We need a hand-guided, air-balanced manipulator for steel pipe. Our customers run pipe shops where one person lifts pipe off cradles, carries it across the bay and sets it down level or stands it upright. We build to order, about 50 a year, each for a single customer, so the tool end must be changeable without redesigning the arm. Ratings: 68 kg with the pipe level, 20 kg upright, 2970 mm radius, 1300 mm lift, working all round its base. Pipe is 48 to 76.1 mm outside, up to 3 m long, often with an oil film. It lies singly, with 100 mm free at each side, and its centre can be as low as 200 mm off the floor.

There's no roof steel to hang from. The machine gets a 1 x 1 m patch of 250 mm concrete slab and 4.5 m of headroom, and must weigh under 900 kg for the customer's truck. Works air is 0.6 to 0.9 MPa at a G1/2 connection, and there's no electricity at the station. Expect a pipe a minute over two shifts, in dust. A full-height lift with full load should take four seconds at most, and the operator shouldn't push harder than 80 N to raise or lower it. Hands should stay between 0.8 and 1.9 m above the floor. The grip must hold three times the pipe's weight, in both positions. If the air fails or someone hits stop, the pipe stays gripped and the arm stays put.

We're an ordinary machine builder: sawing, laser cutting, folding, welding, turning, milling, grinding, printing and painting in house or nearby. Suppliers do castings, forgings, mouldings, extrusions, vacuum forming, heat treatment and plating, and we can get any catalogue pneumatics and bearings.

The designer's answer:

**1. What the arm has to carry**

I allow 68 kg for the tool, 60 for the outer arm, 52 for the head and 68 for the inner arms. These are estimates, to be weighed. With 68 kg of pipe, the moment at the column is (136 × 2.97 + 60 × 2.3 + 52 × 1.5 + 68 × 0.65) × 9.81, about 6.5 kN m. An upright pipe hangs by friction, so it is a separate grip case.

**2. A rigid arm on a column**

- A rope balancer would have to hang from a column jib. The pipe must also pass beside the mast to stand up, 180 mm off the swivel axis. At 68 kg that is 120 N m, which a rope can't resist.
- A counterweight on a 300 mm tail would weigh 248 × 1400 / 300 = 1,160 kg, over the mass limit, and wouldn't follow the load.
- I choose a 1400 mm parallelogram, a 200 mm head offset and a 1370 mm outer arm: 2970 mm when level. The parallelogram keeps the mast upright.

The column is 220 × 8 mm tube, stressed to about 24 MPa. Its 900 mm base has bonded M20 anchors on a 790 mm square. The worst diagonal pull is 6.5 / 1.117 = 5.8 kN on one anchor.

**3. The same balance at every height**

An air cylinder pulls a guided slide down 280 mm. Rollers on the arm's tail run in horizontal slots in the slide, so the arm gets only vertical force and the ratio stays 1400:300. A cylinder pinned directly to the tail would lean 17 mm in 813 at full lift and upset the balance by about 1%, or 30 N at the tool.

The loaded pull is 248 × 9.81 × 4.67 = 11.4 kN, plus about 0.9 kN for the arms less the slide. A 160 mm bore with a 32 mm rod would need 0.63 MPa, more than the line guarantees. A 180 mm bore has 24,640 mm² and needs 0.50 MPa.

The cylinder stands at 285 mm, between the roller's extremes of 265 and 300 mm, so the two profile rails see little tipping moment. Polyurethane buffers end the stroke with 13 mm left at each piston end.

**4. Arms and turning joints**

- **Inner arms:** 120 × 4 mm S355 tube. Where the tail plates end, 2.43 kN × 1.185 m gives 43 MPa in bending. Tool and pipe also put 136 × 9.81 × 1.57 / 0.28 = 7.5 kN into each level arm as a couple.
- **Pivots:** 25 mm pins in combined needle and ball bearings. Sleeves and collars carry the clamping force past the balls.
- **Slew:** an 80 mm C45 spindle in opposed taper rollers sees about 130 MPa. The inner arms turn with it, so most of that stress keeps its direction; swinging the elbow from side to side reverses about 45 MPa. Air enters through its bore by a rotary swivel, which leaves slew endless.
- **Elbow:** a 60 mm spindle with a 25 mm hose bore. About 2.2 kN m gives 109 MPa, which reverses as the arm turns, hence 42CrMo4 and a 3 mm shoulder fillet. Stops limit it to 300°, since the hose bundle twists in the bore. At 0.5 m/s the stop takes ½ × 156 × 0.5² = 20 J, plus the pipe's own rotation; the buffers are ordered for 100 J.
- **Swivel:** it doubles as a five-passage air union. A grooved core shrunk into the spindle forms the passages, which avoids long, thin drilled holes. A spigot and six M8 screws make this the tool interface.

**5. Holding pipe without air or electricity**

- Vacuum loses the pipe with the air. A 30 mm strip of cup at 0.06 MPa would also have to be 1.1 m long to hold 2 kN.
- Spring-closed jaws need 2.9 kN a side for three times 20 kg at 0.1 friction, and must open over the whole diameter range.
- A switched permanent magnet needs one quarter turn. A spring-extended pin latches it on.

The magnet is ordered for 3 kN on round stock. Its 140° pole vee suits all the diameters. Two forks with a 77 mm throat guide 76.1 mm pipe under the poles.

**6. Standing the pipe up without prying it off**

A vane actuator gives 220 N m at 0.7 MPa, so about 167 at 0.53 MPa. With the pipe gripped at its centre, it and the head need at most (20 + 22) × 9.81 × 0.153 = 63 N m. The 25 mm shaft runs in two ball bearings; with 68 kg level it sees about 64 MPa at the front bearing's shoulder.

At 45°/s a 3 m, 20 kg pipe and the head carry about 4.8 J. Shock absorbers catch the lever 9.5 mm before its pegs. Beyond the vane's own push, that takes 0.5 kN on average, or 56 N m at the level peg. The magnet lets go at 3 kN × 88 mm = 264 N m.

While the head is off level, a limiter caps the balance at 0.408 MPa, 0.038 above the empty pressure. Tilting is blocked if the load pressure is higher.

**7. Hands, brakes and stopping**

The console slides 500 mm on a profile rail. A rodless cylinder lifts it through a floating pin, so only the rail guides, and a spring clamp locks it.

Disc brakes park the hand-led joints. At slew, 2 × 0.35 × 3.4 kN × 0.155 m = 370 N m on 0.7 MPa air, or 125 N at full reach; a 0.6 MPa line gives less. A spring-applied rod lock holds 20 kN on the lift. Its 120 mm piston has 1.49 times the area of a 14 kN lock's 100 mm one, so 0.45 MPa still frees it. Stop, low supply or a lost pipe shuts the cylinder and closes the lock. Restart waits until the pressures match, so the arm doesn't jump.

**8. Making fifty a year**

- **Plates, cheeks, discs, cranks:** laser-cut, mostly S355, then drilled or tapped. No dies are needed.
- **Arms, column, mast:** sawn tube, welded and painted. The drop tube's two 45° bends go to a tube bender. Pivot bosses and the tilt hub are bored after welding, in one pass, so their bearings line up. The rail seats are also milled after welding.
- **Spindles, housings, pins, piston:** turned. The barrel is honed, with 20° lead-ins for the seals.
- **Main valve box and console:** laser-cut and folded DC01.
- **Fork covers:** vacuum-formed ABS with 6° draft, the only formed plastic. The stop guard is printed PETG.
- **Bought:** bearings, rails, valves, actuators, magnet, rod lock, absorbers, hoses and enclosure.

**9. Hoses**

A 14 mm five-tube bundle follows the lower arm with slack for the lift. It drops through the elbow spindle and drop tube to the union. Conduits serve the head, and a cable chain serves the console.

**10. Assembly and service**

1. Anchor the column; bolt on the slew unit and fork, then fit the slew brake.
2. Fit slide, buffers and cylinder, then arms, links and head.
3. Hang the outer arm; fit the elbow brake, reservoir and main valve box.
4. Leak-test the union, then bolt it under the drop tube.
5. Add hanger, swivel brake, mast, tilt drive, handle frame, console and tool valve box.
6. Build the magnet head on the bench and key it on.
7. Run hoses; set pressures, throttles and brake gaps; test with the air off.

Slew and elbow have grease nipples; the arm pivots are sealed. Hand releases lower the arm without air.

**11. Check against the brief**

- **68 kg level:** met by calculation on section 1's masses, 0.50 MPa of the line's 0.6. The rest carries about 54 kg more at the tool; the pieces are 78 kg over budget, so the moving ones must be summed before release.
- **20 kg upright:** not shown yet; it passes by 2%, on two valve settings. Limiter and tilt interlock are set on each machine 0.038 MPa above the empty pressure: 0.408 MPa now, more with a heavier magnet. That balances 0.038 × 24,640 / 4.67, about 200 N, against the pipe's 196. At 0.405 MPa it would be 185 N, and the operator would carry the last 11 N. The pipe needs 0.037 MPa of the 0.038, so how well both valves keep their setting is to be tested, and the setting raised by their drift.
- **2970 mm radius:** met only with the arms level. At top and bottom it is 2,808 mm, a miss. Does the buyer accept that, or must the outer arm grow by 162 mm and load every joint more? The elbow also keeps the swivel axis at least 800 mm from the column axis at mid-height.
- **1300 mm lift, 200 mm pick:** met, 1,307 mm from a pipe centre of 147 mm.
- **All-round working:** met; slew and swivel are endless.
- **Pipe diameter:** met only at the nominal 76.1 mm. The usual 1% over makes 76.9 mm, which leaves 0.1 mm in the 77 mm throat for bow and the forks' alignment, so the throat must be widened. At 48 mm, to be tested: the pipe can lie 14.5 mm off centre and must be drawn into the vee.
- **Room beside the pipe:** met by 1 mm; the forks reach about 84 mm past the side of a seated 48 mm pipe, and 99 mm when it lies against the fence. The finger must be shortened as the throat is widened.
- **3 m pipe:** missed, since its end sweeps the operator's place. Even at full lift that end clears the floor by only about 90 mm as it tilts, which is to be tested. Beyond about 1.1 m, level pipe reaches into the operator's place, 180 mm left of the console's middle, and that end swings down, so the operator must stand to the right. To take the operator out of its path, the handle frame must turn a quarter round the mast, away from the pipe, and its clamps and conduits have to be laid out anew beside the tilt actuator; everyone else must still keep clear of both ends.
- **Three times grip:** met level, 3,000 / 667 = 4.5, but the pipe must be gripped within 44 mm of its centre at 68 kg. Upright, 3 kN / sin 70° × 0.2 = 640 N gives 3.3 dry. Oiled, at 0.1, it is 1.6: missed. The magnet must be ordered for 5.6 kN (589 × sin 70° / 0.1 = 5,535 N); its size, weight and switching torque have to be worked out. Small or thin-walled pipe needs its own pull test, and oiled pipe a slip test, since 5.6 kN leaves only 1% over a guessed friction.
- **Air failure and stop:** grip and height met; the lock holds 20 kN against 12.2, which leaves about 1.7 kN at the tool. A 14 kN lock would slip at only 385 N more there. Staying put is missed in a long air failure: the slew, elbow and swivel brakes hold only while the reservoir lasts. The tilt has no lock either, so an upright pipe sinks toward level as the vane's trapped air leaks. Those three brakes must be spring-applied and air-released, and the tilt needs one too, all with hand release; the brake valve and the tilt enable valve must be reversed to suit. The brakes' springs, sizes and places have to be worked out.
- **80 N push:** missed in a four-second lift; 2% friction would be about 52 N, and acceleration adds 248 × 4 × 1.3 / 4² = 81 N. A sprung grip that shifts the relay's pilot pressure must help, and be tested. Its signal needs a sixth passage through bundle and union, since five are taken and the load line is throttled.
- **Four-second lift:** to be tested. The flow fuse allows 41 Nl in 2.5 s; I expect about 3.3 s on 0.6 MPa.
- **Hand height:** met, 936 to 1,742 mm, but over a full lift only if the operator resets the console on the way, by at least 207 mm; the slide's speed has to be worked out for a four-second lift. The top is above the shoulder.
- **Air supply, no electricity:** met, G1/2 and pneumatic logic.
- **Headroom and patch:** met, 4.03 m and 900 mm square. What the anchors hold in the 250 mm slab is still to be checked against their 5.8 kN.
- **Under 900 kg:** met by estimate; budgeted at 658 kg, the pieces sum to about 736.
- **Changeable tool:** met at the swivel flange.
- **Fifty a year:** met, with one forming tool.
- **Two-shift duty in dust:** to be tested, once bearing life and the fatigue of welds and spindle shoulders are calculated for 960 pipes a day.

The model that follows doesn't have these changes yet. Magnet, fork throat and finger, brakes and their valves, handle frame, sprung grip, sixth union passage, the sum of the moving masses and the buyer's answer on the radius hold up its release.

design.py (build123d, millimetres) builds the pieces and their assembly, and ends with product, the parts list, where each made piece names the folder of its shop programs. Part 1 of 6:

FILE: design.py
"""Column-mounted pneumatic manipulator with a tilting magnet tool for steel pipe: 68 kg level or 20 kg upright, 2970 mm radius, 1300 mm lift."""

import functools
import math

from build123d import *


UP, DOWN, RIGHT, LEFT, BACK, FRONT = (0, 0, 1), (0, 0, -1), (1, 0, 0), (-1, 0, 0), (0, 1, 0), (0, -1, 0)
ACROSS = {UP: RIGHT, DOWN: RIGHT, FRONT: RIGHT, BACK: LEFT, RIGHT: BACK, LEFT: FRONT}
STANDING = (Align.CENTER, Align.CENTER, Align.MIN)


def polar(radius, angle):
    return radius * math.cos(math.radians(angle)), radius * math.sin(math.radians(angle))


def inward(angle):
    return (*polar(-1, angle), 0)


def ring(count, circle, first=0):
    return [polar(circle / 2, first + 360 * k / count) for k in range(count)]


def grid(wide, high, x=0, y=0):
    return [(x + i * wide / 2, y + j * high / 2) for i in (-1, 1) for j in (-1, 1)]


def level(points, z):
    return [(x, y, z) for x, y in points]


# Threads: ISO metric, and ISO 228 pipe threads at the air ports
G18, G38, G12 = 9.728, 16.662, 20.955
PITCH = {4: 0.7, 5: 0.8, 6: 1, 8: 1.25, 10: 1.5, 12: 1.75, 16: 2, 20: 2.5, G18: 0.907, G38: 1.337, G12: 1.814}
TAP_DRILL = {4: 3.3, 5: 4.2, 6: 5, 8: 6.8, 10: 8.5, 12: 10.2, 16: 14, 20: 17.5, G18: 8.8, G38: 15.25, G12: 19}
CLEAR = {4: 4.5, 5: 5.5, 6: 6.6, 8: 9, 10: 11, 12: 13.5, 16: 17.5, 20: 22}
EDGE = 0.5
PRESS, LIGHT_PRESS = 0.04, 0.02  # how much smaller the seat is than a taper bearing's cup or the rod bush, and than a small bearing
PORT_SEAT, PORT_SPOT = 2, 18  # ISO 1179-1 sealing faces: how deep they lie in a round outside, and the spot face of a G1/8 port

# Layout of the arm; heights are from the floor
ARM_LENGTH, HEAD_OFFSET, OUTER_LENGTH = 1400, 200, 1370
ELBOW_X = ARM_LENGTH + HEAD_OFFSET
ARM_GAP, TAIL, LINK_X, LIFT_STROKE = 280, 300, 300, 280
UPPER_Z = 3300
LOWER_Z = UPPER_Z - ARM_GAP
ELBOW_BEND, ELBOW_SWING = 90, 150

# Column and slew bearing
BASE, BASE_T, ANCHORS = 900, 20, grid(790, 790)
COLUMN_D, COLUMN_WALL, COLUMN_TOP, INLET_Z = 220, 8, 1990, 1700
GUSSET_T, GUSSET_FOOT, GUSSET_HIGH = 12, 330, 430
FLANGE_D, FLANGE_T, FLANGE_BOLTS = 340, 20, ring(8, 290, 22.5)
SLEW_Z, SLEW_HIGH, SLEW_D = COLUMN_TOP + 2 * FLANGE_T, 235, 190
SLEW_TOP = SLEW_Z + SLEW_HIGH
SLEW_BEARING, SLEW_LOW, SLEW_UP = (80, 140, 28.25), SLEW_Z + 75, SLEW_Z + 193  # 30216, and the shoulders that carry its cups
SLEW_SEAL, SLEW_NUT, SLEW_END = (100, 140, 10), (80, 2, 105, 15), SLEW_Z + 27
HOUSING_SCREWS, SLEW_DISC_SCREWS, SLEW_SCREWS = ring(8, 165, 22.5), ring(6, 168), ring(8, 112, 22.5)
SPINDLE_PILOT, SLEW_WAIST, SLEW_FILLET, SLEW_NIPPLE_Z = 50, 128, 2, SLEW_UP - 15
SWIVEL_SQUARE, SWIVEL_STEM, SWIVEL_LONG, SWIVEL_BAR, SWIVEL_EYE = 22, 30, 77, 40, 80
SWIVEL_FLOAT, SWIVEL_PLAY = 5, 2  # the air swivel hangs on its stem alone: its room over the bar that keeps it from turning, and at each side
SWIVEL_DROP = SLEW_END - COLUMN_TOP - FLANGE_T - SWIVEL_FLOAT
SHUT_OFF = (56, 50, 76)  # across, high, long

# Floating calipers of slew and elbow, measured from the plate that carries them
DISC_D, DISC_T, DISC_GAP, PEG_HOLES, PEG_R, PEG = 350, 8, 24, 12, 112, 16
BRAKE_R, PAD_D, PAD_T, PAD_GAP = 155, 40, 5, 1.2
BRAKE_PLATE_T, BRIDGE_T, BRIDGE_GAP, PLUNGER_FOOT, PLUNGER_HEAD = 20, 15, 10, 3, (20, 13)
BRIDGE_Z = -BRAKE_PLATE_T - BRIDGE_GAP - BRIDGE_T
PLUNGER_LONG = DISC_GAP - PAD_GAP - PAD_T - PLUNGER_FOOT - BRIDGE_Z
ANVIL_IN, ANVIL_THROAT, ANVIL_OUT, ANVIL_W, ANVIL_LOW, ANVIL_HIGH = -22, 25, 53, 70, 17, 57
ANVIL_JAW, ANVIL_SCREWS, ADJUSTER_X = DISC_GAP + DISC_T + PAD_GAP + PAD_T, [(36, -20), (36, 20)], 64
GUIDE_BUSH, GUIDE_PLAY, CALIPER_SPRING = (20, 25, 25), 0.06, (2, 26, 2, 26)  # the spring's wire, outside, active coils and free length
CARRIER_END = BRAKE_R + ADJUSTER_X + 10
BIG_BRAKE, SMALL_BRAKE = (80, 96, 64, 72, 20, 24), (40, 55, 55, 38, 12, 0)  # ISO 21287: bore, across, long, screws, rod, the port's offset
BIG_ROD, SMALL_ROD = (10, 12, 20), (7, 8, 12)  # ISO 21287: how far the rod stands out (WH), its thread, and the thread's depth

# Fork
FORK_Z = SLEW_TOP + DISC_T + DISC_GAP + BRAKE_PLATE_T
FORK_IN, CHEEK_T, UPRIGHT_W = 78, 15, 200
FORK_OUT = FORK_IN + CHEEK_T
WEB_T, WEB_TOP, FRONT_WEB_X, FRONT_WEB_HIGH = 12, UPPER_Z - 145, 80, 200
REAR_WEB_T, RAIL_SEAT = 15, (20.5, 2)  # the seats are milled after welding: wide, deep
HOSE_HOLE_Z, HOSE_HOLE_D, HOSE_GROMMET = FORK_Z + 65, 70, 60
SIDE_SCREWS, COVER_SCREWS = grid(172, 220, 0, FORK_Z + 270), [(0, 3160), (0, 2975)]
SPACER_D, SPACER_LONG, COVER_LOW, COVER_WALL, COVER_DRAFT, COVER_GAP = 14, 24, 2935, 2.3, 6, 1
MAIN_BOX, MAIN_BOX_Z, SHEET_T, DOOR_LIP = (340, 400, 150), FORK_Z + 210, 1.5, 24
VALVE_PLATE_T, VALVE_FOOT, VALVE_EAR, VALVE_SCREW = 5, 4, 11, 6  # a valve's foot: thick, and how far it and its screws stand out
TANK_D, TANK_LONG = 150, 300

# Profile rails of size 20: wide, high, hole pitch; carriages: wide, long, holes across and along, thread and its depth
RAIL_W, RAIL_H, RAIL_PITCH, RAIL_END, GUIDE_H = 20, 17.5, 60, 20, 30
LIFT_CARRIAGE, HANDLE_CARRIAGE = (44, 77.5, 32, 36, 5, 6), (63, 77.5, 53, 40, 6, 10)

# Lift slide; heights are from the roller
LIFT_RAIL_Y, LIFT_RAIL_Z, LIFT_RAIL_HOLES = 56, UPPER_Z - 730, 10
CARRIAGE_X, CARRIAGE_MID, CARRIAGE_SPAN, CARRIAGE_PLATE = -UPRIGHT_W / 2 - GUIDE_H, -440, 190, (164, 330)
CARRIAGE_T, FACING = 11, 1  # what is faced off the plate after welding
SLIDE_IN, SLIDE_T, SLIDE_BACK, EYE_DROP, ROLLER_WINDOW = 18, 12, -347, 85, (-46, 60)
ROLLER_D, ROLLER_W, ROLLER_IN, BAR, BAR_LONG, BAR_SCREWS = 52, 25, 28, 20, 100, 64
BAR_Z, BAR_GROUND = ROLLER_D / 2 + BAR / 2, 0.1  # what is ground off each bar is the roller's play
LIMIT_X, LIMIT_Y, LIMIT_D, LUG_T, LUG_Z = -173, -59, 16, 20, UPPER_Z - 600
BUFFER, BUFFER_PLATE_T, OVERRUN = (17, 50, 32), 10, 13  # a buffer takes 65 J in 10 mm, before the piston meets its cap

# Balancing cylinder
CYLINDER_X, BORE, BARREL_WALL, ROD_D, ROD_PLAY = -285, 180, 5, 32, 0.06
EYE_W, EYE_R, EYE_LONG, EYE_Z = 35, 25, 50, FORK_Z + 30
END_PLATE, END_PLATE_T, TIE_RODS = (168, 190), 15, grid(138, 160)  # the slide passes the plates' long side
CAP_T, CAP_SPIGOT, PISTON_T, PORT_R = 28, 14, 45, BORE / 2 - 25
CAP_FLAT = BORE / 2 + BARREL_WALL - PORT_SEAT
BARREL_LONG = 2 * CAP_SPIGOT + PISTON_T + LIFT_STROKE + 2 * OVERRUN
BARREL_Z = EYE_Z + EYE_LONG + END_PLATE_T + CAP_T
BARREL_TOP = BARREL_Z + BARREL_LONG
PISTON_Z = BARREL_Z + (BARREL_LONG - PISTON_T) / 2
PISTON_SEAL, PISTON_SEAL_Z, LEAD_IN, LEAD_IN_ANGLE = (BORE - 14, 7), 28, 3, 20  # the lip seal's groove; the seals' lead-in is that of ISO 3601-2
PISTON_RECESS, ROD_STUD, STUD_RING, STUD_GROOVE = 24, 22, (20, 2), (23.2, 2.7)
ROD_LONG = UPPER_Z - EYE_DROP - EYE_LONG - PISTON_Z - PISTON_T
BIG_RING, RING_GROOVE, BAND, BUSH, ROD_SEAL = (BORE - 7, 4), (BORE - 6.6, 5), (BORE - 5, 10), (38, 30), (42, 7)
BLOCKING_NECK, BLOCKING_LONG, BLOCKING_SOCKETS, FUSE_LONG = 8, 50, (20, 36), 34
ROD_LOCK, ROD_LOCK_SCREWS, LOCK_STROKE = (160, 146, 120), ring(4, 138, 45), 2  # across, long, bore

# Parallelogram
ARM_TUBE, ARM_WALL, ARM_OVER = 120, 4, 55
PIN_D, PIN_HOLE, BOSS_D, BOSS_HALF = 25, 25.03, 50, 74
PIVOT_BEARING, TAIL_T, WASHER_D, WASHER_T = (25, 42, 23), 12, 45, 5  # NKIA 5905
SLEEVE_HALF, PIVOT_FLOAT, CIRCLIP, PIVOT_SEAL = 46, 0.1, (44.5, 1.85, 1.75), (32, 42, 4)  # DIN 472 for 42: groove, its width, ring
CIRCLIP_Z, COLLAR_Z = SLEEVE_HALF - PIVOT_FLOAT, SLEEVE_HALF + PIVOT_BEARING[2]
PIN_NOSE, HOLE_CHAMFER, LINK_PLAY = 2, 1, 1
TAIL_OUT = ARM_TUBE / 2 + TAIL_T
CLIP_XS, BUNDLE_D = (520, 810, 1100), 14

# Head, elbow and outer arm
OUTER_Z, OUTER_TUBE_X, OUTER_TUBE_END, OUTER_END_T, OUTER_FLOOR_T = 2760, 75, 690, 15, 12
OUTER_TOP, OUTER_LOW = OUTER_Z + ARM_TUBE / 2 + BRAKE_PLATE_T, OUTER_Z - ARM_TUBE / 2 - OUTER_FLOOR_T
ELBOW_FLANGE_Z = OUTER_TOP + DISC_GAP + DISC_T
ARM_GROMMET, DROP_GROMMET = 40, (22, 7.4)
HEAD_Z, HEAD_FLOOR_T, HEAD_WEB_X, HEAD_HOSE_Z = ELBOW_FLANGE_Z + 35, 20, 1495, 3160
HUB_D, HUB_WAIST, HUB_FLANGE, HUB_TOP, HUB_SCREWS = 125, 86, (170, 14), OUTER_TOP + 10, ring(6, 148, 30)
ELBOW_BEARING, ELBOW_LOW, ELBOW_UP = (60, 95, 23), 2711, 2815  # 32012, and the shoulders that carry its cups
ELBOW_SEAL, ELBOW_NUT, ELBOW_END, ELBOW_COLLAR, ELBOW_FILLET = (75, 95, 10), (60, 2, 80, 11), 2660, 12, 3
ELBOW_SCREWS, ELBOW_DISC_SCREWS, OUTER_HOSE_X, HUB_NIPPLE_Z = ring(6, 100), ring(6, 106, 30), 420, ELBOW_UP - 20
ELBOW_BUFFER = (50, 50, 10)  # across, long, stud
ELBOW_STOP_R, ELBOW_STOP_W, ELBOW_STOP_T, WELD_LAND = 250, 56, 20, 12  # the stop's lug and fingers stand outside the caliper's path
ELBOW_STOP_Z, FINGER_Y = (HEAD_Z - OUTER_TOP) / 2, ELBOW_STOP_T / 2 + ELBOW_BUFFER[1]
DROP_D, DROP_WALL, DROP_BEND, DROP_SLANT = 90, 5, 270, 300

# Tool swivel with five air passages
DROP_Z, TOOL_FLANGE_D, TOOL_FLANGE_T, TOOL_FLANGE_SCREWS = 1957, 120, 15, ring(6, 105, 30)
DROP_SOCKET, DROP_HOLE_Z, DROP_HOLE_ANGLE = 5, 2044, -75
UNION_Z, UNION_D, UNION_LIP, UNION_BORE, UNION_PILOT = 1827, 85, (95, 1850), 50, 70
UNION_PITCH = 16
UNION_PORTS, UNION_RINGS = ([first + UNION_PITCH * k for k in range(count)] for first, count in ((1860, 5), (1852, 6)))
UNION_FLAT, UNION_FLAT_ZS = UNION_D / 2 - PORT_SEAT, (UNION_PORTS[0] - PORT_SPOT / 2, UNION_PORTS[-1] + PORT_SPOT / 2)
UNION_RING, UNION_GROOVE, CHANNEL = (45.5, 2.5), (45.6, 3.2), (5, 0.8)  # a port's channel: wide, deep in the housing
UNION_LOW_BEARING, UNION_UP_BEARING, UNION_NUT = (50, 72, 15), (40, 62, 15), (40, 1.5, 58, 9)  # 32910, 32908
SPINDLE_Z, SPINDLE_D, SPINDLE_FLANGE = 1702, 56, (80, 13)
CORE_D, CORE_SHRINK, CORE_HEAD, CORE_TOP, CORE_GROOVE = 25, 0.04, (44, 6), 1932, (5, 4)
CORE_DOWEL, CORE_DOWEL_AT = (4, 12), (-17, 0)
# Supply, brake air, run, load and set-down: the angle of the core's groove, the outlet's height and angle, and the tube
PASSAGES = ((0, 1783, 0, 6), (288, 1739, 0, 4), (72, 1761, 0, 4), (144, 1772, 144, 4), (216, 1750, 144, 4))
TOOL_DISC_D, TOOL_DISC_T, TOOL_DISC_SCREWS = 128, 4, ring(4, 83, 45)
DISC_PIN = (6, 6, 5)  # the disc floats on shoulder screws: across, long, thread
TOOL_DISC_Z = UNION_Z - DISC_PIN[1]
TOOL_BRAKE_Y, SPINE_Y, TOOL_BRAKE_W, TOOL_BRAKE_T, JAW_Y, FOOT_Y = -72, -100.3, 50, 15, -50, -44
TOOL_PAD, TOOL_PAD_Y, SHOE_RECESS, SPINE_SCREW_X, BRAKE_VENT = (30, 12, 4), -57, 17, 9, (-17, -29)
JAW_Z = TOOL_DISC_Z + TOOL_DISC_T + PAD_GAP + TOOL_PAD[2]
SHOE_Z = SPINDLE_Z + TOOL_BRAKE_T + SMALL_BRAKE[2] + SMALL_ROD[0]
SHOE_T = TOOL_DISC_Z - PAD_GAP - TOOL_PAD[2] - SHOE_Z

# Hanger and mast
HANGER_T, HANGER_CHEEK_T, HANGER_SCREWS = 12, 8, grid(22, 62)
HANGER_Z = SPINDLE_Z - HANGER_T
MAST, MAST_WALL, MAST_R, MAST_TOP, MAST_PIN_Z = 40, 5, 7, 1656, 1632
MAST_CAP_T = 20
LEVEL_Z, LEVEL_Y, CHEEK_IN = MAST_TOP + MAST_CAP_T / 2, 39, MAST / 2 + 0.4
CLAMP, CLAMP_T, CLAMP_BOLTS, CLAMP_ZS = (80, 60), 10, grid(58, 36), (1563, 1343, 1175)
SHELF_Z, SHELF_LONG, SHELF_T, THROTTLE_X = 1198, 120, 6, 68
MAST_CLIP_X, MAST_CLIP_Z, MAST_CLIP_REACH = 8, 1515, 35

# Handle frame
OFFSET_T, POST_X, POST_Z, POST_TOP = 20, 444, 915, 1690
OFFSET_TIP, OFFSET_WINDOWS = 36, ((93, 252), (319, 416))
HANDLE_RAIL_Z, HANDLE_RAIL_HOLES = 920, 13
HANDLE_Z, HANDLE_DOWN, HANDLE_UP = 1309, 220, 280
RODLESS_X, RODLESS_Y, RODLESS_D, RODLESS_CAP, SLIDER, BRACKET_T = 482, 52, 22, 36, 66, 6
RODLESS_Z = HANDLE_Z - HANDLE_DOWN - SLIDER / 2 - RODLESS_CAP
RODLESS_LONG = HANDLE_DOWN + HANDLE_UP + SLIDER + 2 * RODLESS_CAP
RODLESS_STUD, RODLESS_GAP, THIN_NUT = 24, 9, 6  # the upper stud is clamped between two nuts, wherever its bracket has been welded
RODLESS_PORT, RODLESS_PORT_ZS = 20, (RODLESS_CAP - 14, RODLESS_LONG - RODLESS_CAP + 14)  # M5 ports
BANJO_REACH, BANJO_Z = 16, 10  # the socket of the throttle in each port
GUIDE_T, GUIDE_Y, GUIDE_Z, GUIDE_TOP, GUIDE_SCREW_ZS = 2, -68, 912, 1332, (950, 1115, 1280)
CHAIN_Y, CHAIN_W, CHAIN_T, CHAIN_R, CHAIN_LOW, CHAIN_LINK, CHAIN_FIXED_Z = -48, 28, 22, 40, 1080, 20, 1294
CONDUIT_CLIP_Z, RAIL_STOP = 1495, 14

# Console
TIE_X, TIE_T = POST_X + MAST + GUIDE_H, 5  # the tie plate joins carriage, rail clamp and slider
DRIVE_PIN, SLIDER_FLOAT = (8, 10, 6), 3  # the slider's shoulder screw: across, long, thread; and its room sideways and under the plate
RAIL_CLAMP, RAIL_CLAMP_Z, RAIL_CLAMP_SCREWS = (66, 39), -62, grid(20, 20)  # wide, long; its place is under the carriage
CAN, CAN_AT, CLAMP_PISTON, CLAMP_STROKE = (20, 22), (22.5, 15), (16, 12), 4  # the rail clamp's spring cans: across, long
BLOCK_X, BLOCK, BLOCK_T = TIE_X + TIE_T, 55, 50
BLOCK_HALF, CHAIN_FOOT_Y = -CHAIN_Y - CHAIN_W / 2, -16  # the block ends beside the chain's mouth
CONSOLE_T, CONSOLE_W, CONSOLE_H, CONSOLE_DEEP = 2, 376, 106, 47
CONSOLE_X = BLOCK_X + BLOCK_T + CONSOLE_T
BAR_X, BAR_D, BAR_HALF, BAR_SCREW_Y = 546, 22, 305, 168
GRIP_D, GRIP_Y, GRIP_LONG = 30, 190, 126
BUTTON_Z, BUTTON_YS, REGULATOR_Z, REGULATOR_SCREW_Y = 52, (-104, -52, 0, 52, 104), -76, 14
SMALL_BUTTONS = [(s * y, z) for s in (-1, 1) for y, z in ((170, 25), (172, -26), (150, -26))]

# Tool box
BOX, BOX_X, BOX_Z, BOX_WALL, LID = (220, 300, 120), 177, 1793, 3, 27
LID_SCREWS, LID_LUGS = grid(198, 278), 260
BOX_SCREWS, BOX_PLATE_T, STAY_W, STAY_T = grid(140, 150, 0, 35), 6, 25, 10
SIDE_GLAND, LOW_GLAND, BACK_GLANDS = (-41, 46), (-60, 40), [(35, -100), (72, -100), (54, -129)]
GAUGE_D, BOX_VENT = 50, (-103, 53)

# Tilt axis
TILT_Z, TILT_HUB_D, TILT_FRONT, TILT_REAR, TILT_FLAT, TILT_FLAT_LONG, TILT_PILOT = 953, 70, -68, 60, 28.5, 52, 56
TILT_BEARING, TILT_REAR_SEAT, TILT_NUT = (25, 47, 12), 42, (25, 1.5, 38, 7)  # 6005, sealed on both sides
TILT_CIRCLIP = (49.5, 1.85, 1.75)  # DIN 472 for 47: groove, its width, ring
KEY, KEY_SEAT, KEY_YS, TILT_STUB_D, TILT_SHAFT_END = (8, 7, 32), 4, (-130, 90), 23, 110  # DIN 6885 A
TORQUE_T, STRAP_Z, STRAP_BOLT_X, STRAP_H, STRAP_T = 10, 1058, 29, 30, 12
BIG_VANE, SMALL_VANE = (132, 100, 50, 84, 8, 34), (74, 56, 25, 36, 5, 14)  # radius, long, hub radius, screw circle, thread, shaft
VANE_Y, VANE_PORT = TILT_REAR + TORQUE_T, (0.6, -0.05)  # the ports' place, in radii
STOP_PLATE_T, STOP_RS, STOP_PEG, LEVER_W, LEVER_T, LEVER_Z, LEVER_SQUARE = 6, (114, 86), 24, 32, 12, 112, 22
STOP_PLATE_R, PEG_SPIGOT, GUARD_WALL = 134, 14, 2.4
STOP_ANGLES = [math.degrees(math.asin((LEVER_W + STOP_PEG) / 2 / radius)) for radius in STOP_RS]
STOP_PEGS = [polar(radius, 90 + s * (45 + angle)) for s, radius, angle in zip((-1, 1), STOP_RS, STOP_ANGLES)]
LEVER_HEAD, LEVER_HEAD_T = (67, 125), 20  # the lever's thick end, from and to
ABSORBER, ABSORBER_BUTTON, ABSORBER_NUT = (14, 1.5, 58), (12, 4), (17, 5)  # thread, pitch, long; across, high; flats, high
ABSORBER_ROD, ABSORBER_PISTON, ABSORBER_GUIDE = 4, (8, 5), 12
ABSORBER_STROKE, ABSORBER_SPARE = 10, 0.5  # the stroke that is left when the lever lies on its peg
ABSORBER_RS = [polar(radius, angle)[0] for radius, angle in zip(STOP_RS, STOP_ANGLES)]
LEVEL_VALVE, LEVEL_PLUNGER, LEVEL_SOCKETS = (34, 22, 15), (6, 6, 10), (-8, 8)  # wide, high, deep; its plunger: across, out, above the foot
LEVEL_VALVE_AT = Rot(Z=45) * Pos(53, -LEVER_W / 2 - LEVEL_PLUNGER[1] - LEVEL_VALVE[1] / 2)  # beside the stop lever, which presses it while the head is level
LEVEL_VALVE_SCREWS = [(-11, 0), (11, 0)]

# Magnet head
PIPE_Y, PIPE_Z, PIPE_D, PIPE_WALL, PIPE_LONG = -180, 800, 65, 6, 920
HEAD_BLOCK, HEAD_BLOCK_Y, BLOCK_SCREWS = (124, 40, 60), -110, [(x, -126) for x in (-50, -30, 30, 50)]
DECK_Z, DECK_T, DECK_FRONT, DECK_BACK = 916, 12, -230, -108
MAGNET_X, MAGNET_END, MAGNET_CAP, MAGNET_W, MAGNET_LOW, ROTOR_Z, ROTOR_D = -76, 100, 36, 76, 828, 875, 50
MAGNET_SCREWS, CAP_SCREWS, HOSE_CLIP_XS, HOSE_CLIP_Y = grid(124, 40, 12, PIPE_Y), grid(52, 52), (-38, 29, 96), -224
DRIVE_X, DRIVE_T, DRIVE_TOP, DRIVE_FRONT, DRIVE_BACK = -124, 8, 1026, -223, -70
FORK_X, GUIDE_FORK_T, FORK_SCREWS = -DRIVE_X + DRIVE_T + SPACER_LONG, 15, [(-198, 922), (-168, 922)]
FORK_THROAT = 77  # it takes pipe up to 76.1, and leaves the smaller sizes within reach of the poles' vee
SWITCH_Y, SWITCH_Z, LINK_COVER_LOW, LINK_COVER_SCREWS = -120, 955, 936, [(-200, 990), (-95, 1005)]
CRANK_R, CRANK_T, CRANK_GAP, CRANK_SQUARE, SWITCH_LINK_T = 28, 10, 3.5, 10, 5
CRANK_PIN, CRANK_THREAD, CRANK_W, COVER_SLEEVE = 8, 6, 18, 30
MAGNET_BUSH, AIR_GAP = (14, 18, 10), 0.3
SWITCH_BUSH, SHAFT_PLAY = (14, 16, 10), 0.05  # a bush in the drive plate carries each shaft close behind its crank
LATCH_R, LATCH_ANGLE, LATCH_PIN, LATCH_STROKE, LATCH_THREAD = 24, 70, 8, 6, 16  # the angle is from the crank's arm
PIPE_VALVE, PIPE_VALVE_SCREWS = (34, 22, 14), [(-11, -24), (11, -24)]
END_PLATE_W, END_PLATE_THICK = 68, 5
SWITCH_LINK = math.hypot(SWITCH_Y - PIPE_Y, SWITCH_Z - ROTOR_Z)
SWITCH_SLANT = math.degrees(math.atan2(SWITCH_Z - ROTOR_Z, SWITCH_Y - PIPE_Y))
CRANK_ANGLE, CRANK_X = SWITCH_SLANT - 45, DRIVE_X - DRIVE_T - CRANK_GAP
LATCH_Y, LATCH_Z = (a + b for a, b in zip((PIPE_Y, ROTOR_Z), polar(LATCH_R, CRANK_ANGLE + LATCH_ANGLE)))

# Valves: name, what is bought, place on its plate, body, the round ends below and above, grams, ports
MAIN_VALVES = (
    ("Filter regulator", "filter regulator G1/2, 40 micron, 1 MPa, with automatic drain", (-120, 40), (60, 50, 54), (48, 85), (40, 55), 600, "in out"),
    ("Non-return valve", "non-return valve G1/4 with two outlets and a drain cock", (-110, -135), (30, 45, 26), (22, 10), (22, 10), 120, "in tank out"),
    ("Supply manifold", "manifold with seven push-in sockets", (-55, -5), (60, 26, 22), (16, 4), (16, 4), 110, "brakes lock in relay empty monitor tool"),
    ("Empty balance regulator", "precision regulator G1/4, knob stopped at 0.62 MPa, with built-in gauge", (-30, 85), (44, 44, 44), (30, 10), (34, 55), 300, "in out tap"),
    ("Supply monitor", "adjustable pressure sequence valve 3/2 G1/8, open above 0.53 MPa", (50, 85), (36, 39, 30), (16, 4), (24, 20), 160, "sense out in"),
    ("Set-down valve", "differential pressure valve 3/2 G1/8, open within 0.007 MPa", (122, 125), (36, 39, 30), (20, 12), (20, 12), 160, "empty in tap cylinder out"),
    ("Load throttle", "throttle valve G1/8", (45, 148), (20, 28, 20), (10, 3), (14, 14), 40, "out in"),
    ("Shuttle valve", "shuttle valve G1/4", (10, 5), (28, 42, 22), (16, 6), (16, 6), 90, "empty tap out load"),
    ("Relay", "pneumatic relay G1/2, relieving", (112, 10), (60, 60, 58), (36, 14), (54, 24), 750, "in pilot out"),
    ("Lock timer", "3/2 on-delay valve G1/8, 2 s, normally shut, quick exhaust", (112, -125), (36, 48, 30), (20, 10), (26, 20), 220, "out in pilot tap block"),
    ("Brake valve", "3/2 air-piloted valve G1/8, normally open, two outlets", (0, -70), (40, 39, 26), (20, 12), (20, 12), 140, "in slew bundle pilot"),
    ("Balance check valve", "differential pressure valve 3/2 G1/8, open within 0.007 MPa", (54, -36), (36, 39, 30), (20, 8), (20, 8), 160, "out in cylinder pilot"),
    ("Lock valve", "3/2 self-holding air-piloted valve G1/8, normally shut, quick exhaust", (54, -96), (36, 39, 30), (20, 8), (20, 8), 170, "brake out in pilot down"))
TOOL_VALVES = (
    ("Grip valve", "5/2 bistable air-piloted valve G1/8", (-32, 104), (30, 36, 24), (18, 10), (18, 10), 130, "in set reset tap on off"),
    ("Tilt valve", "5/3 air-piloted valve G1/8, closed centre", (32, 104), (30, 36, 24), (18, 10), (18, 10), 150, "up down raise in lower"),
    ("Two-hand block", "pneumatic two-hand control block", (-66, 0), (44, 36, 34), (14, 3), (14, 3), 160, "left right out"),
    ("Release timer", "pneumatic timer 0 to 5 s", (-74, 50), (26, 24, 26), (14, 3), (20, 14), 90, "out in"),
    ("Tilt interlock", "adjustable pressure sequence valve 3/2, 4 mm, shut above 0.408 MPa", (-25, 50), (26, 24, 26), (14, 3), (20, 14), 90, "out sense in"),
    ("Logic block", "manifold with two AND elements, an OR and a NOT element, 4 mm", (66, 0), (40, 36, 24), (12, 3), (12, 3), 150, "console left right in down level head pipe unlatch actuators out"),
    ("Threshold sensor", "pneumatic threshold sensor, open while its sense port is vented", (0, -4), (26, 36, 26), (14, 3), (20, 14), 80, "sense out pipe in gauge"),
    ("Load valve", "3/2 air-piloted valve M5, normally shut", (25, -62), (26, 24, 22), (14, 3), (14, 3), 60, "pilot in tap out"),
    ("Lost-load valve", "3/2 air-piloted valve M5, normally open, quick exhaust", (-74, -108), (26, 24, 22), (14, 3), (14, 3), 60, "in pilot out"),
    ("Slide regulator", "pressure regulator M5", (74, 50), (26, 24, 26), (14, 3), (20, 14), 70, "in out"),
    ("Upright limiter", "miniature precision regulator M5 with reverse flow, locked at 0.408 MPa", (25, 50), (26, 24, 26), (14, 3), (20, 14), 80, "in tap out"),
    ("Level selector", "3/2 air-piloted selector valve M5, spring return", (74, -62), (26, 24, 22), (14, 3), (14, 3), 60, "out pilot full limited"),
    ("Run latch", "3/2 self-holding air-piloted valve M5, normally shut, quick exhaust", (-74, -62), (26, 24, 22), (14, 3), (14, 3), 70, "in tap start out"),
    ("Actuator regulator", "pressure regulator G1/8, locked at 0.7 MPa", (-25, -62), (26, 24, 26), (14, 3), (20, 14), 80, "tilt in grip"),
    ("Tilt enable valve", "3/2 air-piloted valve M5, normally open", (-25, -108), (26, 24, 22), (14, 3), (14, 3), 60, "pilot out in"))


# ---------------------------------------------------------------- features

FEATURES, noted = {}, []


def piece(build):
    """Builds a piece once, and keeps the list of its holes, threads, turned steps and bends for the workshop."""
    @functools.cache
    @functools.wraps(build)
    def built(*sizes):
        noted.clear()
        part = build(*sizes)
        FEATURES[id(part)] = list(noted)
        return part
    return built


def features(part, kind):
    return [f for f in FEATURES[id(part)] if f["kind"] == kind]


def at(x=0, y=0, z=0, way=UP, spin=0):
    return Location(Plane((x, y, z), x_dir=ACROSS.get(way), z_dir=way)) * Rot(Z=spin)


def rod(d, long, start=(0, 0, 0), way=UP, mode=Mode.ADD):
    with Locations(at(*start, way=way)):
        Cylinder(d / 2, long, align=STANDING, mode=mode)


def slab(x, y, z, mode=Mode.ADD):
    """A block between two values of x, of y and of z."""
    with Locations((min(x), min(y), min(z))):
        Box(abs(x[1] - x[0]), abs(y[1] - y[0]), abs(z[1] - z[0]), align=Align.MIN, mode=mode)


def outline(*corners, mode=Mode.ADD):
    """A polygon in the open sketch; a corner's third number is its radius."""
    face = Face(Wire.make_polygon([c[:2] for c in corners]))
    for x, y, radius in (c for c in corners if len(c) == 3):
        face = face.fillet_2d(radius, [face.vertices().sort_by_distance((x, y, 0))[0]])
    add(face, mode=mode)


def mirrored(*corners):
    """The corners of the right half of an outline, and those of its left half."""
    return [*corners, *[(-c[0], *c[1:]) for c in corners[::-1] if c[0]]]


def drilled(points, d, depth, way=UP, blind=False, **finish):
    """Holes from these points along way; a blind one ends in the drill's point."""
    points = [tuple(Vector(p)) for p in points]
    with Locations(*[at(*p, way=way) for p in points]):
        Cylinder(d / 2, depth, align=STANDING, mode=Mode.SUBTRACT)
        if blind:
            with Locations((0, 0, depth)):
                Cone(d / 2, 0, 0.3 * d, align=STANDING, mode=Mode.SUBTRACT)
    noted.extend(dict(kind="hole", at=p, way=way, d=d, depth=depth, blind=blind, **finish) for p in points)


def pin_holes(points, t):
    """Reamed holes through a plate, with a lead-in on both faces."""
    drilled(points, PIN_HOLE, t, ream=True, countersink=PIN_HOLE + 2 * HOLE_CHAMFER)
    with Locations(*[at(x, y, z, way) for x, y in points for z, way in ((0, UP), (t, DOWN))]):
        Cone(PIN_HOLE / 2 + HOLE_CHAMFER, PIN_HOLE / 2, HOLE_CHAMFER, align=STANDING, mode=Mode.SUBTRACT)


def tapped(points, d, depth, way=UP, blind=False, pitch=None, under=3):
    """Tapped holes; a blind one is drilled some pitches deeper."""
    pitch = pitch or PITCH[d]
    drilled(points, TAP_DRILL[d] if pitch == PITCH.get(d) else d - pitch, depth + blind * math.ceil(under * pitch), way, blind, tap=d, pitch=pitch, tap_depth=depth)
    for point in points:
        start = Vector(point)
        rod(d, depth, tuple(start), way, Mode.SUBTRACT)
        noted.append(dict(kind="thread", male=False, d=d, pitch=pitch, start=tuple(start), end=tuple(start + Vector(way) * depth)))


def threaded(d, start, end, pitch=None):
    """An outside thread along z, from its free end."""
    noted.append(dict(kind="thread", male=True, d=d, pitch=pitch or PITCH[d], start=(0, 0, start), end=(0, 0, end)))


def stepped(steps, start, edge, side):
    """(radius, z) along diameters given as (d, up to z), with the outer corners chamfered; side is 1 outside and -1 in a bore."""
    points = []
    for k, (d, end) in enumerate(steps):
        for z, way, other in ((steps[k - 1][1] if k else start, 1, k - 1), (end, -1, k + 1)):
            drop = side * (d - steps[other][0]) / 2 if 0 <= other < len(steps) else edge
            c = min(edge, drop) if drop > 0 and d else 0
            points += [(d / 2 - side * c, z), (d / 2, z + way * c)][::way] if c else [(d / 2, z)]
    return [p for k, p in enumerate(points) if not k or math.dist(p, points[k - 1]) > 1e-6]


def half_section(outside, inside=None, start=0, edge=EDGE, mouth=None):
    """The sketch of a turned piece about z; mouth is the bore's chamfer, where that differs from the outside's."""
    skin = stepped(outside, start, edge, 1)
    bore = stepped(inside or [(0, outside[-1][1])], start, edge if mouth is None else mouth, -1)
    noted.append(dict(kind="turned", outside=skin, inside=bore if inside else None))
    with BuildSketch(Plane.XZ) as section:
        Polygon(*skin, *bore[::-1], align=None)
    return section.sketch


def grooved(d, z, wide):
    """An outside groove down to d, from z upward."""
    with BuildSketch(Plane.XZ) as section:
        with Locations((d / 2, z)):
            Rectangle(8, wide, align=Align.MIN)
    revolve(section.sketch, Axis.Z, mode=Mode.SUBTRACT)
    noted.append(dict(kind="groove", d=d, z=z, wide=wide))


def recessed(*corners, kind="lead-in"):
    """A recess in a bore, given by the corners (diameter, z) of its outline."""
    with BuildSketch(Plane.XZ) as section:
        Polygon(*[(d / 2, z) for d, z in corners], (0, corners[-1][1]), (0, corners[0][1]), align=None)
    revolve(section.sketch, Axis.Z, mode=Mode.SUBTRACT)
    noted.append(dict(kind=kind, corners=corners))


def shoulder_fillet(part, d, z, radius):
    """Rounds the inside corner where the diameter d meets its shoulder at z."""
    fillet([e for e in part.edges().filter_by(GeomType.CIRCLE) if abs(2 * e.radius - d) + abs(e.arc_center.Z - z) < 1e-6], radius)
    noted.append(dict(kind="fillet", d=d, z=z, radius=radius))


def grease_way(outside, inside, z):
    """A nipple's thread on the +y side of a bearing housing, and the hole on to its bore."""
    tapped([(0, outside / 2, z)], 6, 7, FRONT, blind=True)
    drilled([(0, outside / 2, z)], 3, (outside - inside) / 2 + 1, FRONT)


def flanged(a, b, high, t, holes=()):
    """Folds the edge from a to b of a sheet on z = 0 up, with an inside radius of t; holes are (along, height, d)."""
    along = (Vector(b) - Vector(a)).normalized()
    out = along.cross(Vector(UP))
    with BuildSketch(Plane(a, x_dir=out, z_dir=-along)) as section:
        with Locations((0, 2 * t)):
            Circle(2 * t)
            Circle(t, mode=Mode.SUBTRACT)
        Rectangle(2 * t, 2 * t, align=Align.MIN, mode=Mode.INTERSECT)
        with Locations((t, 2 * t)):
            Rectangle(t, high - 2 * t, align=Align.MIN)
    extrude(section.sketch, math.dist(a, b), dir=along)
    for s, z, d in holes:
        rod(d, t, tuple(Vector(a) + along * s + out * t + Vector(0, 0, z)), tuple(out), Mode.SUBTRACT)
    noted.append(dict(kind="bend", a=a, b=b, high=high, t=t, holes=holes))


def square_tube(size, wall, radius, plane=Plane.XY):
    with BuildSketch(plane) as section:
        RectangleRounded(size, size, radius)
        RectangleRounded(size - 2 * wall, size - 2 * wall, radius - wall, mode=Mode.SUBTRACT)
    noted.append(dict(kind="section", type="box", w=size, h=size, wall=wall, r=radius))
    return section.sketch


def round_tube(d, wall, plane=Plane.XY):
    with BuildSketch(plane) as section:
        Circle(d / 2)
        Circle(d / 2 - wall, mode=Mode.SUBTRACT)
    noted.append(dict(kind="section", type="tube", d=d, wall=wall))
    return section.sketch


def squared(size, t):
    """A square drive through a plate, broached from a drilled pilot."""
    drilled([(0, 0)], size, t)
    slab((-size / 2, size / 2), (-size / 2, size / 2), (0, t), Mode.SUBTRACT)
    noted.append(dict(kind="broach", section=dict(type="rect", w=size, h=size), depth=t))


def rail_holes(count):
    return [RAIL_END + k * RAIL_PITCH for k in range(count)]


def brake_holes(side):
    """The bores for a caliper's plunger and guide bushes."""
    drilled([(side * BRAKE_R, 0)], PAD_D, BRAKE_PLATE_T, flat=True)
    drilled([(side * (BRAKE_R + x), y) for x, y in ANVIL_SCREWS], GUIDE_BUSH[1] - LIGHT_PRESS, BRAKE_PLATE_T, ream=True)


# ---------------------------------------------------------------- column and slew

@piece
def make_base_plate():
    with BuildPart() as p:
        with BuildSketch():
            RectangleRounded(BASE, BASE, 40)
        extrude(amount=BASE_T)
        drilled([*ANCHORS, (0, 0)], CLEAR[20], BASE_T)
    return p.part


@piece
def make_column():
    with BuildPart() as p:
        extrude(round_tube(COLUMN_D, COLUMN_WALL), COLUMN_TOP - BASE_T)
        tapped([(-COLUMN_D / 2, 0, INLET_Z - BASE_T)], G12, COLUMN_WALL + 1, RIGHT)
    return p.part


@piece
def make_gusset():
    with BuildPart() as p:
        with BuildSketch():
            outline((0, 15), (15, 0), (GUSSET_FOOT, 0), (GUSSET_FOOT, 30, 10), (60, GUSSET_HIGH, 20), (0, GUSSET_HIGH))
        extrude(amount=GUSSET_T)
        drilled([(45, GUSSET_HIGH - 60)], 25, GUSSET_T)
    return p.part


@piece
def make_column_flange():
    """The bar across its middle keeps the air swivel from turning."""
    with BuildPart() as p:
        with BuildSketch():
            Circle(COLUMN_D / 2 - 12)
            Rectangle(COLUMN_D, SWIVEL_BAR, mode=Mode.SUBTRACT)
            Circle(SWIVEL_EYE / 2, mode=Mode.SUBTRACT)
        windows = extrude(amount=FLANGE_T, mode=Mode.PRIVATE)
        Cylinder(FLANGE_D / 2, FLANGE_T, align=STANDING)
        add(windows, mode=Mode.SUBTRACT)
        Box(SWIVEL_SQUARE + 2 * SWIVEL_PLAY, SWIVEL_SQUARE + 2 * SWIVEL_PLAY, FLANGE_T, align=STANDING, mode=Mode.SUBTRACT)
        drilled(FLANGE_BOLTS, CLEAR[16], FLANGE_T)
    return p.part


@piece
def make_mounting_flange():
    with BuildPart() as p:
        Cylinder(FLANGE_D / 2, FLANGE_T, align=STANDING)
        drilled([(0, 0)], 120, FLANGE_T)
        drilled(FLANGE_BOLTS, CLEAR[16], FLANGE_T)
        drilled(HOUSING_SCREWS, CLEAR[12], FLANGE_T)
    return p.part


@piece
def make_slew_housing():
    seat = SLEW_BEARING[1] - PRESS
    with BuildPart() as p:
        revolve(half_section([(SLEW_D, SLEW_HIGH)], [(seat, SLEW_LOW - SLEW_Z), (SLEW_WAIST, SLEW_UP - SLEW_Z), (seat, SLEW_HIGH)], edge=1), Axis.Z)
        tapped(HOUSING_SCREWS, 12, 23, blind=True)
        tapped(level(SLEW_DISC_SCREWS, SLEW_HIGH), 8, 15, DOWN, blind=True)
        grease_way(SLEW_D, SLEW_WAIST, SLEW_NIPPLE_Z - SLEW_Z)
    return p.part


def brake_disc(bore, screws):
    with BuildPart() as p:
        Cylinder(DISC_D / 2, DISC_T, align=STANDING)
        drilled([(0, 0)], bore, DISC_T)
        drilled(screws, CLEAR[8], DISC_T)
        tapped(ring(PEG_HOLES, 2 * PEG_R), PEG, DISC_T)
    return p.part


@piece
def make_slew_disc():
    return brake_disc(144, SLEW_DISC_SCREWS)


@piece
def make_slew_spindle():
    """Its bore is the air passage from the column to the fork."""
    seat, flange = SLEW_BEARING[0], FORK_Z - BRAKE_PLATE_T - SLEW_END
    long, thread = FORK_Z - SLEW_END, SLEW_LOW - SLEW_BEARING[2] - SLEW_END
    with BuildPart() as p:
        revolve(half_section([(seat - 0.1, thread), (seat, SLEW_UP + SLEW_BEARING[2] - SLEW_END), (SLEW_SEAL[0], flange - 25), (140, flange), (SPINDLE_PILOT - 0.2, long)], edge=1), Axis.Z)
        shoulder_fillet(p, seat, SLEW_UP + SLEW_BEARING[2] - SLEW_END, SLEW_FILLET)
        grooved(seat - 3, thread - 3, 5)
        threaded(seat, 0, thread - 3, SLEW_NUT[1])
        for z, way in ((0, UP), (long, DOWN)):
            tapped([(0, 0, z)], G38, 14, way, blind=True)
            drilled([(0, 0, z)], 14, long / 2 + 3, way)
        tapped(level(SLEW_SCREWS, flange), 12, 25, DOWN)
    return p.part


@piece
def make_brake_anvil():
    with BuildPart() as p:
        slab((ANVIL_IN, ANVIL_OUT), (-ANVIL_W / 2, ANVIL_W / 2), (ANVIL_LOW, ANVIL_HIGH))
        slab((ANVIL_IN, ANVIL_THROAT), (-ANVIL_W / 2, ANVIL_W / 2), (ANVIL_LOW, ANVIL_JAW), Mode.SUBTRACT)
        drilled(level(ANVIL_SCREWS, ANVIL_LOW), CLEAR[10], ANVIL_HIGH - ANVIL_LOW)
    return p.part


@piece
def make_brake_bridge():
    """It carries the cylinder, and floats with the anvil on two guide sleeves."""
    half = BIG_BRAKE[1] / 2
    with BuildPart() as p:
        with BuildSketch():
            outline((-half, -half, 7), (half, -half, 7), (ADJUSTER_X + 12, -14, 8), (ADJUSTER_X + 12, 14, 8), (half, half, 7), (-half, half, 7))
        extrude(amount=BRIDGE_T)
        drilled([(0, 0)], PAD_D + 1, BRIDGE_T)
        tapped([*grid(BIG_BRAKE[3], BIG_BRAKE[3]), (ADJUSTER_X, 0)], 8, BRIDGE_T)
        tapped(ANVIL_SCREWS, 10, BRIDGE_T)
    return p.part


@piece
def make_guide_sleeve():
    long = ANVIL_LOW - BRIDGE_Z - BRIDGE_T
    with BuildPart() as p:
        revolve(half_section([(GUIDE_BUSH[0] - GUIDE_PLAY, long)], [(CLEAR[10], long)]), Axis.Z)
    return p.part

@piece
def make_caliper_spring():
    """It draws the fixed lining off the disc; its coils are drawn as a tube."""
    wire, outside, *_ = CALIPER_SPRING
    with BuildPart() as p:
        extrude(round_tube(outside, wire), ANVIL_LOW)
    return p.part


@piece
def make_brake_plunger():
    with BuildPart() as p:
        revolve(half_section([(PAD_D - 0.3, PLUNGER_LONG)], [(BIG_BRAKE[4] + 0.25, BIG_ROD[0] - PLUNGER_FOOT), (CLEAR[12], PLUNGER_LONG - PLUNGER_HEAD[1]), (PLUNGER_HEAD[0], PLUNGER_LONG)]), Axis.Z)
    return p.part


# ---------------------------------------------------------------- fork

@piece
def make_fork_plate():
    side = FORK_OUT + 15
    with BuildPart() as p:
        with BuildSketch():
            outline((-335, -48, 15), (-180, -side, 30), (118, -side, 20), (CARRIER_END, -40, 15), (CARRIER_END, 40, 15), (118, side, 20), (-180, side, 30), (-335, 48, 15))
        extrude(amount=BRAKE_PLATE_T)
        drilled([(0, 0)], SPINDLE_PILOT, BRAKE_PLATE_T, flat=True)
        drilled(SLEW_SCREWS, CLEAR[12], BRAKE_PLATE_T)
        drilled([(LIMIT_X, LIMIT_Y)], CLEAR[LIMIT_D], BRAKE_PLATE_T)
        brake_holes(1)
    return p.part


@piece
def make_fork_upright():
    with BuildPart() as p:
        with BuildSketch():
            Rectangle(UPRIGHT_W, UPPER_Z - FORK_Z, align=(Align.CENTER, Align.MIN))
            with Locations((0, UPPER_Z - FORK_Z)):
                Circle(UPRIGHT_W / 2)
        extrude(amount=CHEEK_T)
        drilled([(0, HOSE_HOLE_Z - FORK_Z)], HOSE_HOLE_D, CHEEK_T)
        pin_holes([(0, z - FORK_Z) for z in (LOWER_Z, UPPER_Z)], CHEEK_T)
        tapped([(x, z - FORK_Z) for x, z in SIDE_SCREWS], 8, CHEEK_T)
        tapped([(x, z - FORK_Z) for x, z in COVER_SCREWS], 6, CHEEK_T)
    return p.part


RAIL_SEATS = [[(s * (LIFT_RAIL_Y + (RAIL_SEAT[0] - RAIL_W) / 2), z - FORK_Z, REAR_WEB_T - RAIL_SEAT[1]) for z in (LIFT_RAIL_Z - 2, WEB_TOP + 2)] for s in (-1, 1)]


@piece
def make_rear_web():
    """Each rail is pushed against the inner flank of its seat."""
    with BuildPart() as p:
        slab((-FORK_IN, FORK_IN), (0, WEB_TOP - FORK_Z), (0, REAR_WEB_T))
        with BuildSketch(Plane.XY.offset(REAR_WEB_T)):
            for (x, low, _), (_, high, _) in RAIL_SEATS:
                with Locations((x, (low + high) / 2)):
                    SlotCenterToCenter(high - low, RAIL_SEAT[0], rotation=90)
        extrude(amount=-RAIL_SEAT[1], mode=Mode.SUBTRACT)
        floor = REAR_WEB_T - RAIL_SEAT[1]
        tapped([(s * LIFT_RAIL_Y, LIFT_RAIL_Z - FORK_Z + z, floor) for s in (-1, 1) for z in rail_holes(LIFT_RAIL_HOLES)], 5, floor, DOWN)
    return p.part


@piece
def make_front_web():
    with BuildPart() as p:
        slab((-FORK_IN, FORK_IN), (0, FRONT_WEB_HIGH), (0, WEB_T))
    return p.part


@piece
def make_cylinder_rib():
    long, pin = -UPRIGHT_W / 2 - RAIL_SEAT[1] - CYLINDER_X, EYE_Z - FORK_Z
    with BuildPart() as p:
        with BuildSketch():
            outline((-36, 0), (long, 0), (long, 45), (60, 45, 30), (25, pin + 32, 25), (-36, pin + 32, 30))
        extrude(amount=SLIDE_T)
        pin_holes([(0, pin)], SLIDE_T)
    return p.part


def cover_form(inset, high, below=0):
    """The fork cover's outside, or with inset its inside; the origin is the upper pivot."""
    radius = UPRIGHT_W / 2 - 1 - inset + below * math.tan(math.radians(COVER_DRAFT))
    low = COVER_LOW - UPPER_Z + UPRIGHT_W / 2 - 1 - radius
    with BuildPart() as form:
        with BuildSketch(Plane.XY.offset(-below)):
            outline((-radius, low, radius - 75), (radius, low, radius - 75), (radius, 0), (-radius, 0))
            Circle(radius)
        extrude(amount=high + below, taper=COVER_DRAFT)
        fillet(form.faces().sort_by(Axis.Z)[-1].edges(), 10 - inset)
    return form.part


@piece
def make_fork_cover():
    with BuildPart() as p:
        add(cover_form(0, SPACER_LONG + COVER_WALL, -COVER_GAP))
        add(cover_form(COVER_WALL, SPACER_LONG), mode=Mode.SUBTRACT)
        drilled([(x, z - UPPER_Z, SPACER_LONG + COVER_WALL) for x, z in COVER_SCREWS], 7, COVER_WALL, DOWN)
    return p.part


@piece
def make_spacer():
    with BuildPart() as p:
        revolve(half_section([(SPACER_D, SPACER_LONG)], [(CLEAR[6], SPACER_LONG)]), Axis.Z)
    return p.part


def tray(wide, high, deep, holes, more=()):
    """Folds all four edges of a sheet; the long sides get two holes (height, d) for the door's screws, and those listed in more."""
    x, y = wide / 2 - 2 * SHEET_T, high / 2 - 2 * SHEET_T
    pair = [(y - 1 + s * 140, *holes) for s in (-1, 1)]
    slab((-x, x), (-y, y), (0, SHEET_T))
    flanged((1 - x, -y), (x - 1, -y), deep, SHEET_T)
    flanged((x - 1, y), (1 - x, y), deep, SHEET_T)
    flanged((x, 1 - y), (x, y - 1), deep, SHEET_T, pair + [(y - 1 + v, z, d) for side, v, z, d in more if side > 0])
    flanged((-x, y - 1), (-x, 1 - y), deep, SHEET_T, pair + [(y - 1 - v, z, d) for side, v, z, d in more if side < 0])


MAIN_BOX_SCREWS = [(x, z - MAIN_BOX_Z) for x, z in SIDE_SCREWS]
MAIN_GROMMETS, DOOR_Z, DOOR_SCREW_Z = ((-1, -60, 105, 22), (1, 100, 105, 22), (-1, 100, 105, 22)), MAIN_BOX[2] + 2 * SHEET_T, 15


@piece
def make_main_box():
    with BuildPart() as p:
        tray(*MAIN_BOX, (DOOR_Z - DOOR_SCREW_Z, 3.2), MAIN_GROMMETS)
        drilled([(0, HOSE_HOLE_Z - MAIN_BOX_Z)], HOSE_HOLE_D, SHEET_T)
        drilled(MAIN_BOX_SCREWS, CLEAR[8], SHEET_T)
    return p.part


@piece
def make_main_box_door():
    with BuildPart() as p:
        tray(MAIN_BOX[0] + 2 * SHEET_T + 0.4, MAIN_BOX[1] + 2 * SHEET_T + 1, DOOR_LIP, (DOOR_SCREW_Z, 5))
    return p.part


def valve_screws(valves):
    return [(x + s * (body[1] / 2 + VALVE_SCREW), y) for _, _, (x, y), body, *_ in valves for s in (-1, 1)]


@piece
def make_main_valve_plate():
    with BuildPart() as p:
        with BuildSketch():
            RectangleRounded(MAIN_BOX[0] - 14, MAIN_BOX[1] - 14, 8)
        extrude(amount=VALVE_PLATE_T)
        drilled([(0, HOSE_HOLE_Z - MAIN_BOX_Z)], HOSE_GROMMET, VALVE_PLATE_T)
        drilled(MAIN_BOX_SCREWS, CLEAR[8], VALVE_PLATE_T)
        tapped(valve_screws(MAIN_VALVES), 4, VALVE_PLATE_T)
    return p.part


# ---------------------------------------------------------------- balancing cylinder and lift slide

@piece
def make_cylinder_eye():
    with BuildPart() as p:
        with BuildSketch():
            Circle(EYE_R)
            Rectangle(EYE_LONG, 2 * EYE_R, align=(Align.MIN, Align.CENTER))
        extrude(amount=EYE_W)
        drilled([(0, 0, EYE_W)], PIN_HOLE, EYE_W, DOWN, ream=True)
        tapped([(EYE_LONG, 0, EYE_W / 2)], 20, ROD_STUD + 4, LEFT, blind=True, under=2)
    return p.part


def end_plate(bore, screws=()):
    with BuildPart() as p:
        with BuildSketch():
            RectangleRounded(*END_PLATE, 15)
        extrude(amount=END_PLATE_T)
        drilled([(0, 0)], bore, END_PLATE_T)
        drilled(TIE_RODS, CLEAR[12], END_PLATE_T)
        if screws:
            tapped(screws, 10, END_PLATE_T)
    return p.part


@piece
def make_cylinder_foot_plate():
    return end_plate(CLEAR[20])


@piece
def make_cylinder_top_plate():
    return end_plate(ROD_D + 3, ROD_LOCK_SCREWS)


def cylinder_cap(bore):
    high = CAP_T + CAP_SPIGOT
    with BuildPart() as p:
        revolve(half_section([(BORE + 2 * BARREL_WALL, CAP_T), (BORE - 0.1, high)], bore), Axis.Z)
        grooved(RING_GROOVE[0], CAP_T + 4, RING_GROOVE[1])
        slab((-BORE, BORE), (-BORE, -CAP_FLAT), (0, CAP_T), Mode.SUBTRACT)
        tapped([(0, -CAP_FLAT, CAP_T / 2)], G38, 14, BACK, blind=True)
        drilled([(0, -CAP_FLAT, CAP_T / 2)], 13, 36, BACK, blind=True)
        drilled([(0, -PORT_R, high)], 12, high - CAP_T / 2, DOWN)
    return p.part


@piece
def make_cylinder_bottom():
    """The room under the piston breathes through a silencer; the recess takes the head of the eye's screw."""
    with BuildPart() as p:
        add(cylinder_cap(None))
        drilled([(0, 0)], 36, 22, flat=True)
    return p.part


@piece
def make_cylinder_head():
    return cylinder_cap([(ROD_SEAL[0], ROD_SEAL[1]), (ROD_D + 1, CAP_T + CAP_SPIGOT - BUSH[1]), (BUSH[0] - PRESS, CAP_T + CAP_SPIGOT)])


def ramp(long):
    """How much wider a bore grows over a seal's lead-in of this length."""
    return 2 * long * math.tan(math.radians(LEAD_IN_ANGLE))


@piece
def make_cylinder_barrel():
    with BuildPart() as p:
        revolve(half_section([(BORE + 2 * BARREL_WALL, BARREL_LONG)], [(BORE, BARREL_LONG)], edge=0), Axis.Z)
        recessed((BORE + ramp(LEAD_IN), 0), (BORE, LEAD_IN))
        recessed((BORE, BARREL_LONG - LEAD_IN), (BORE + ramp(LEAD_IN), BARREL_LONG))
    return p.part


@piece
def make_piston():
    with BuildPart() as p:
        revolve(half_section([(BORE - 0.4, PISTON_T)], [(44, PISTON_RECESS), (20.25, PISTON_T - STUD_GROOVE[1]), (STUD_GROOVE[0], PISTON_T)]), Axis.Z)
        grooved(BAND[0], 8, BAND[1])
        grooved(PISTON_SEAL[0], PISTON_SEAL_Z, PISTON_SEAL[1])
    return p.part


@piece
def make_piston_rod():
    low = PISTON_T - 1
    with BuildPart() as p:
        revolve(half_section([(20, 0), (ROD_D - ROD_PLAY, ROD_LONG), (20, ROD_LONG + ROD_STUD)], start=-low, edge=1.5), Axis.Z)
        for z, end, relief in ((-low, -18, -18), (ROD_LONG + ROD_STUD, ROD_LONG + 5, ROD_LONG)):
            grooved(16.5, relief, 5)
            threaded(20, z, end)
    return p.part


BAR_HOLES = grid(BAR_SCREWS, 2 * BAR_Z)


@piece
def make_slide_plate():
    """The origin lies on the cylinder's axis at the roller's height."""
    back, front, low = SLIDE_BACK - CYLINDER_X, CARRIAGE_X - CARRIAGE_T - CYLINDER_X, CARRIAGE_MID - CARRIAGE_PLATE[1] / 2 + 10
    with BuildPart() as p:
        with BuildSketch():
            outline((back, 64, 35), (back, -126, 45), (98, -126, 25), (98, -320, 100), (front - 26, low, 8), (front, low), (front, -60, 80), (60, 64, 60))
            with Locations((sum(ROLLER_WINDOW) / 2, 0)):
                RectangleRounded(ROLLER_WINDOW[1] - ROLLER_WINDOW[0], ROLLER_D + 3, 8, mode=Mode.SUBTRACT)
        extrude(amount=SLIDE_T)
        pin_holes([(0, -EYE_DROP)], SLIDE_T)
        tapped(BAR_HOLES, 10, SLIDE_T)
    return p.part


@piece
def make_wear_bar():
    with BuildPart() as p:
        Box(BAR_LONG, BAR - 2 * BAR_GROUND, BAR, align=STANDING)
        drilled([(s * BAR_SCREWS / 2, 0) for s in (-1, 1)], 10.5, BAR)
    return p.part


CARRIAGES = grid(2 * LIFT_RAIL_Y, CARRIAGE_SPAN)
CARRIAGE_SCREWS = [hole for x, y in CARRIAGES for hole in grid(*LIFT_CARRIAGE[2:4], x, y)]


@piece
def make_carriage_plate():
    with BuildPart() as p:
        with BuildSketch():
            RectangleRounded(*CARRIAGE_PLATE, 8)
        extrude(amount=CARRIAGE_T)
        drilled(CARRIAGE_SCREWS, CLEAR[5], CARRIAGE_T)
    return p.part


@piece
def make_limit_lug():
    half, root = BUFFER[1] / 2, CARRIAGE_X - CARRIAGE_T - LIMIT_X
    with BuildPart() as p:
        with BuildSketch():
            outline((-half, -half, 20), (10, -half, 30), (root, -CARRIAGE_PLATE[0] / 2 - LIMIT_Y + 3), (root, half), (-half, half, 20))
        extrude(amount=LUG_T)
        drilled([(0, 0)], LIMIT_D + 4, LUG_T)
    return p.part


@piece
def make_buffer_plate():
    """It is screwed along the limit rod to set the lift's end, and locked by a nut."""
    with BuildPart() as p:
        with BuildSketch():
            Circle(BUFFER[1] / 2)
            Rectangle(BUFFER[1], 46, mode=Mode.INTERSECT)
        extrude(amount=BUFFER_PLATE_T)
        tapped([(0, 0)], LIMIT_D, BUFFER_PLATE_T)
    return p.part
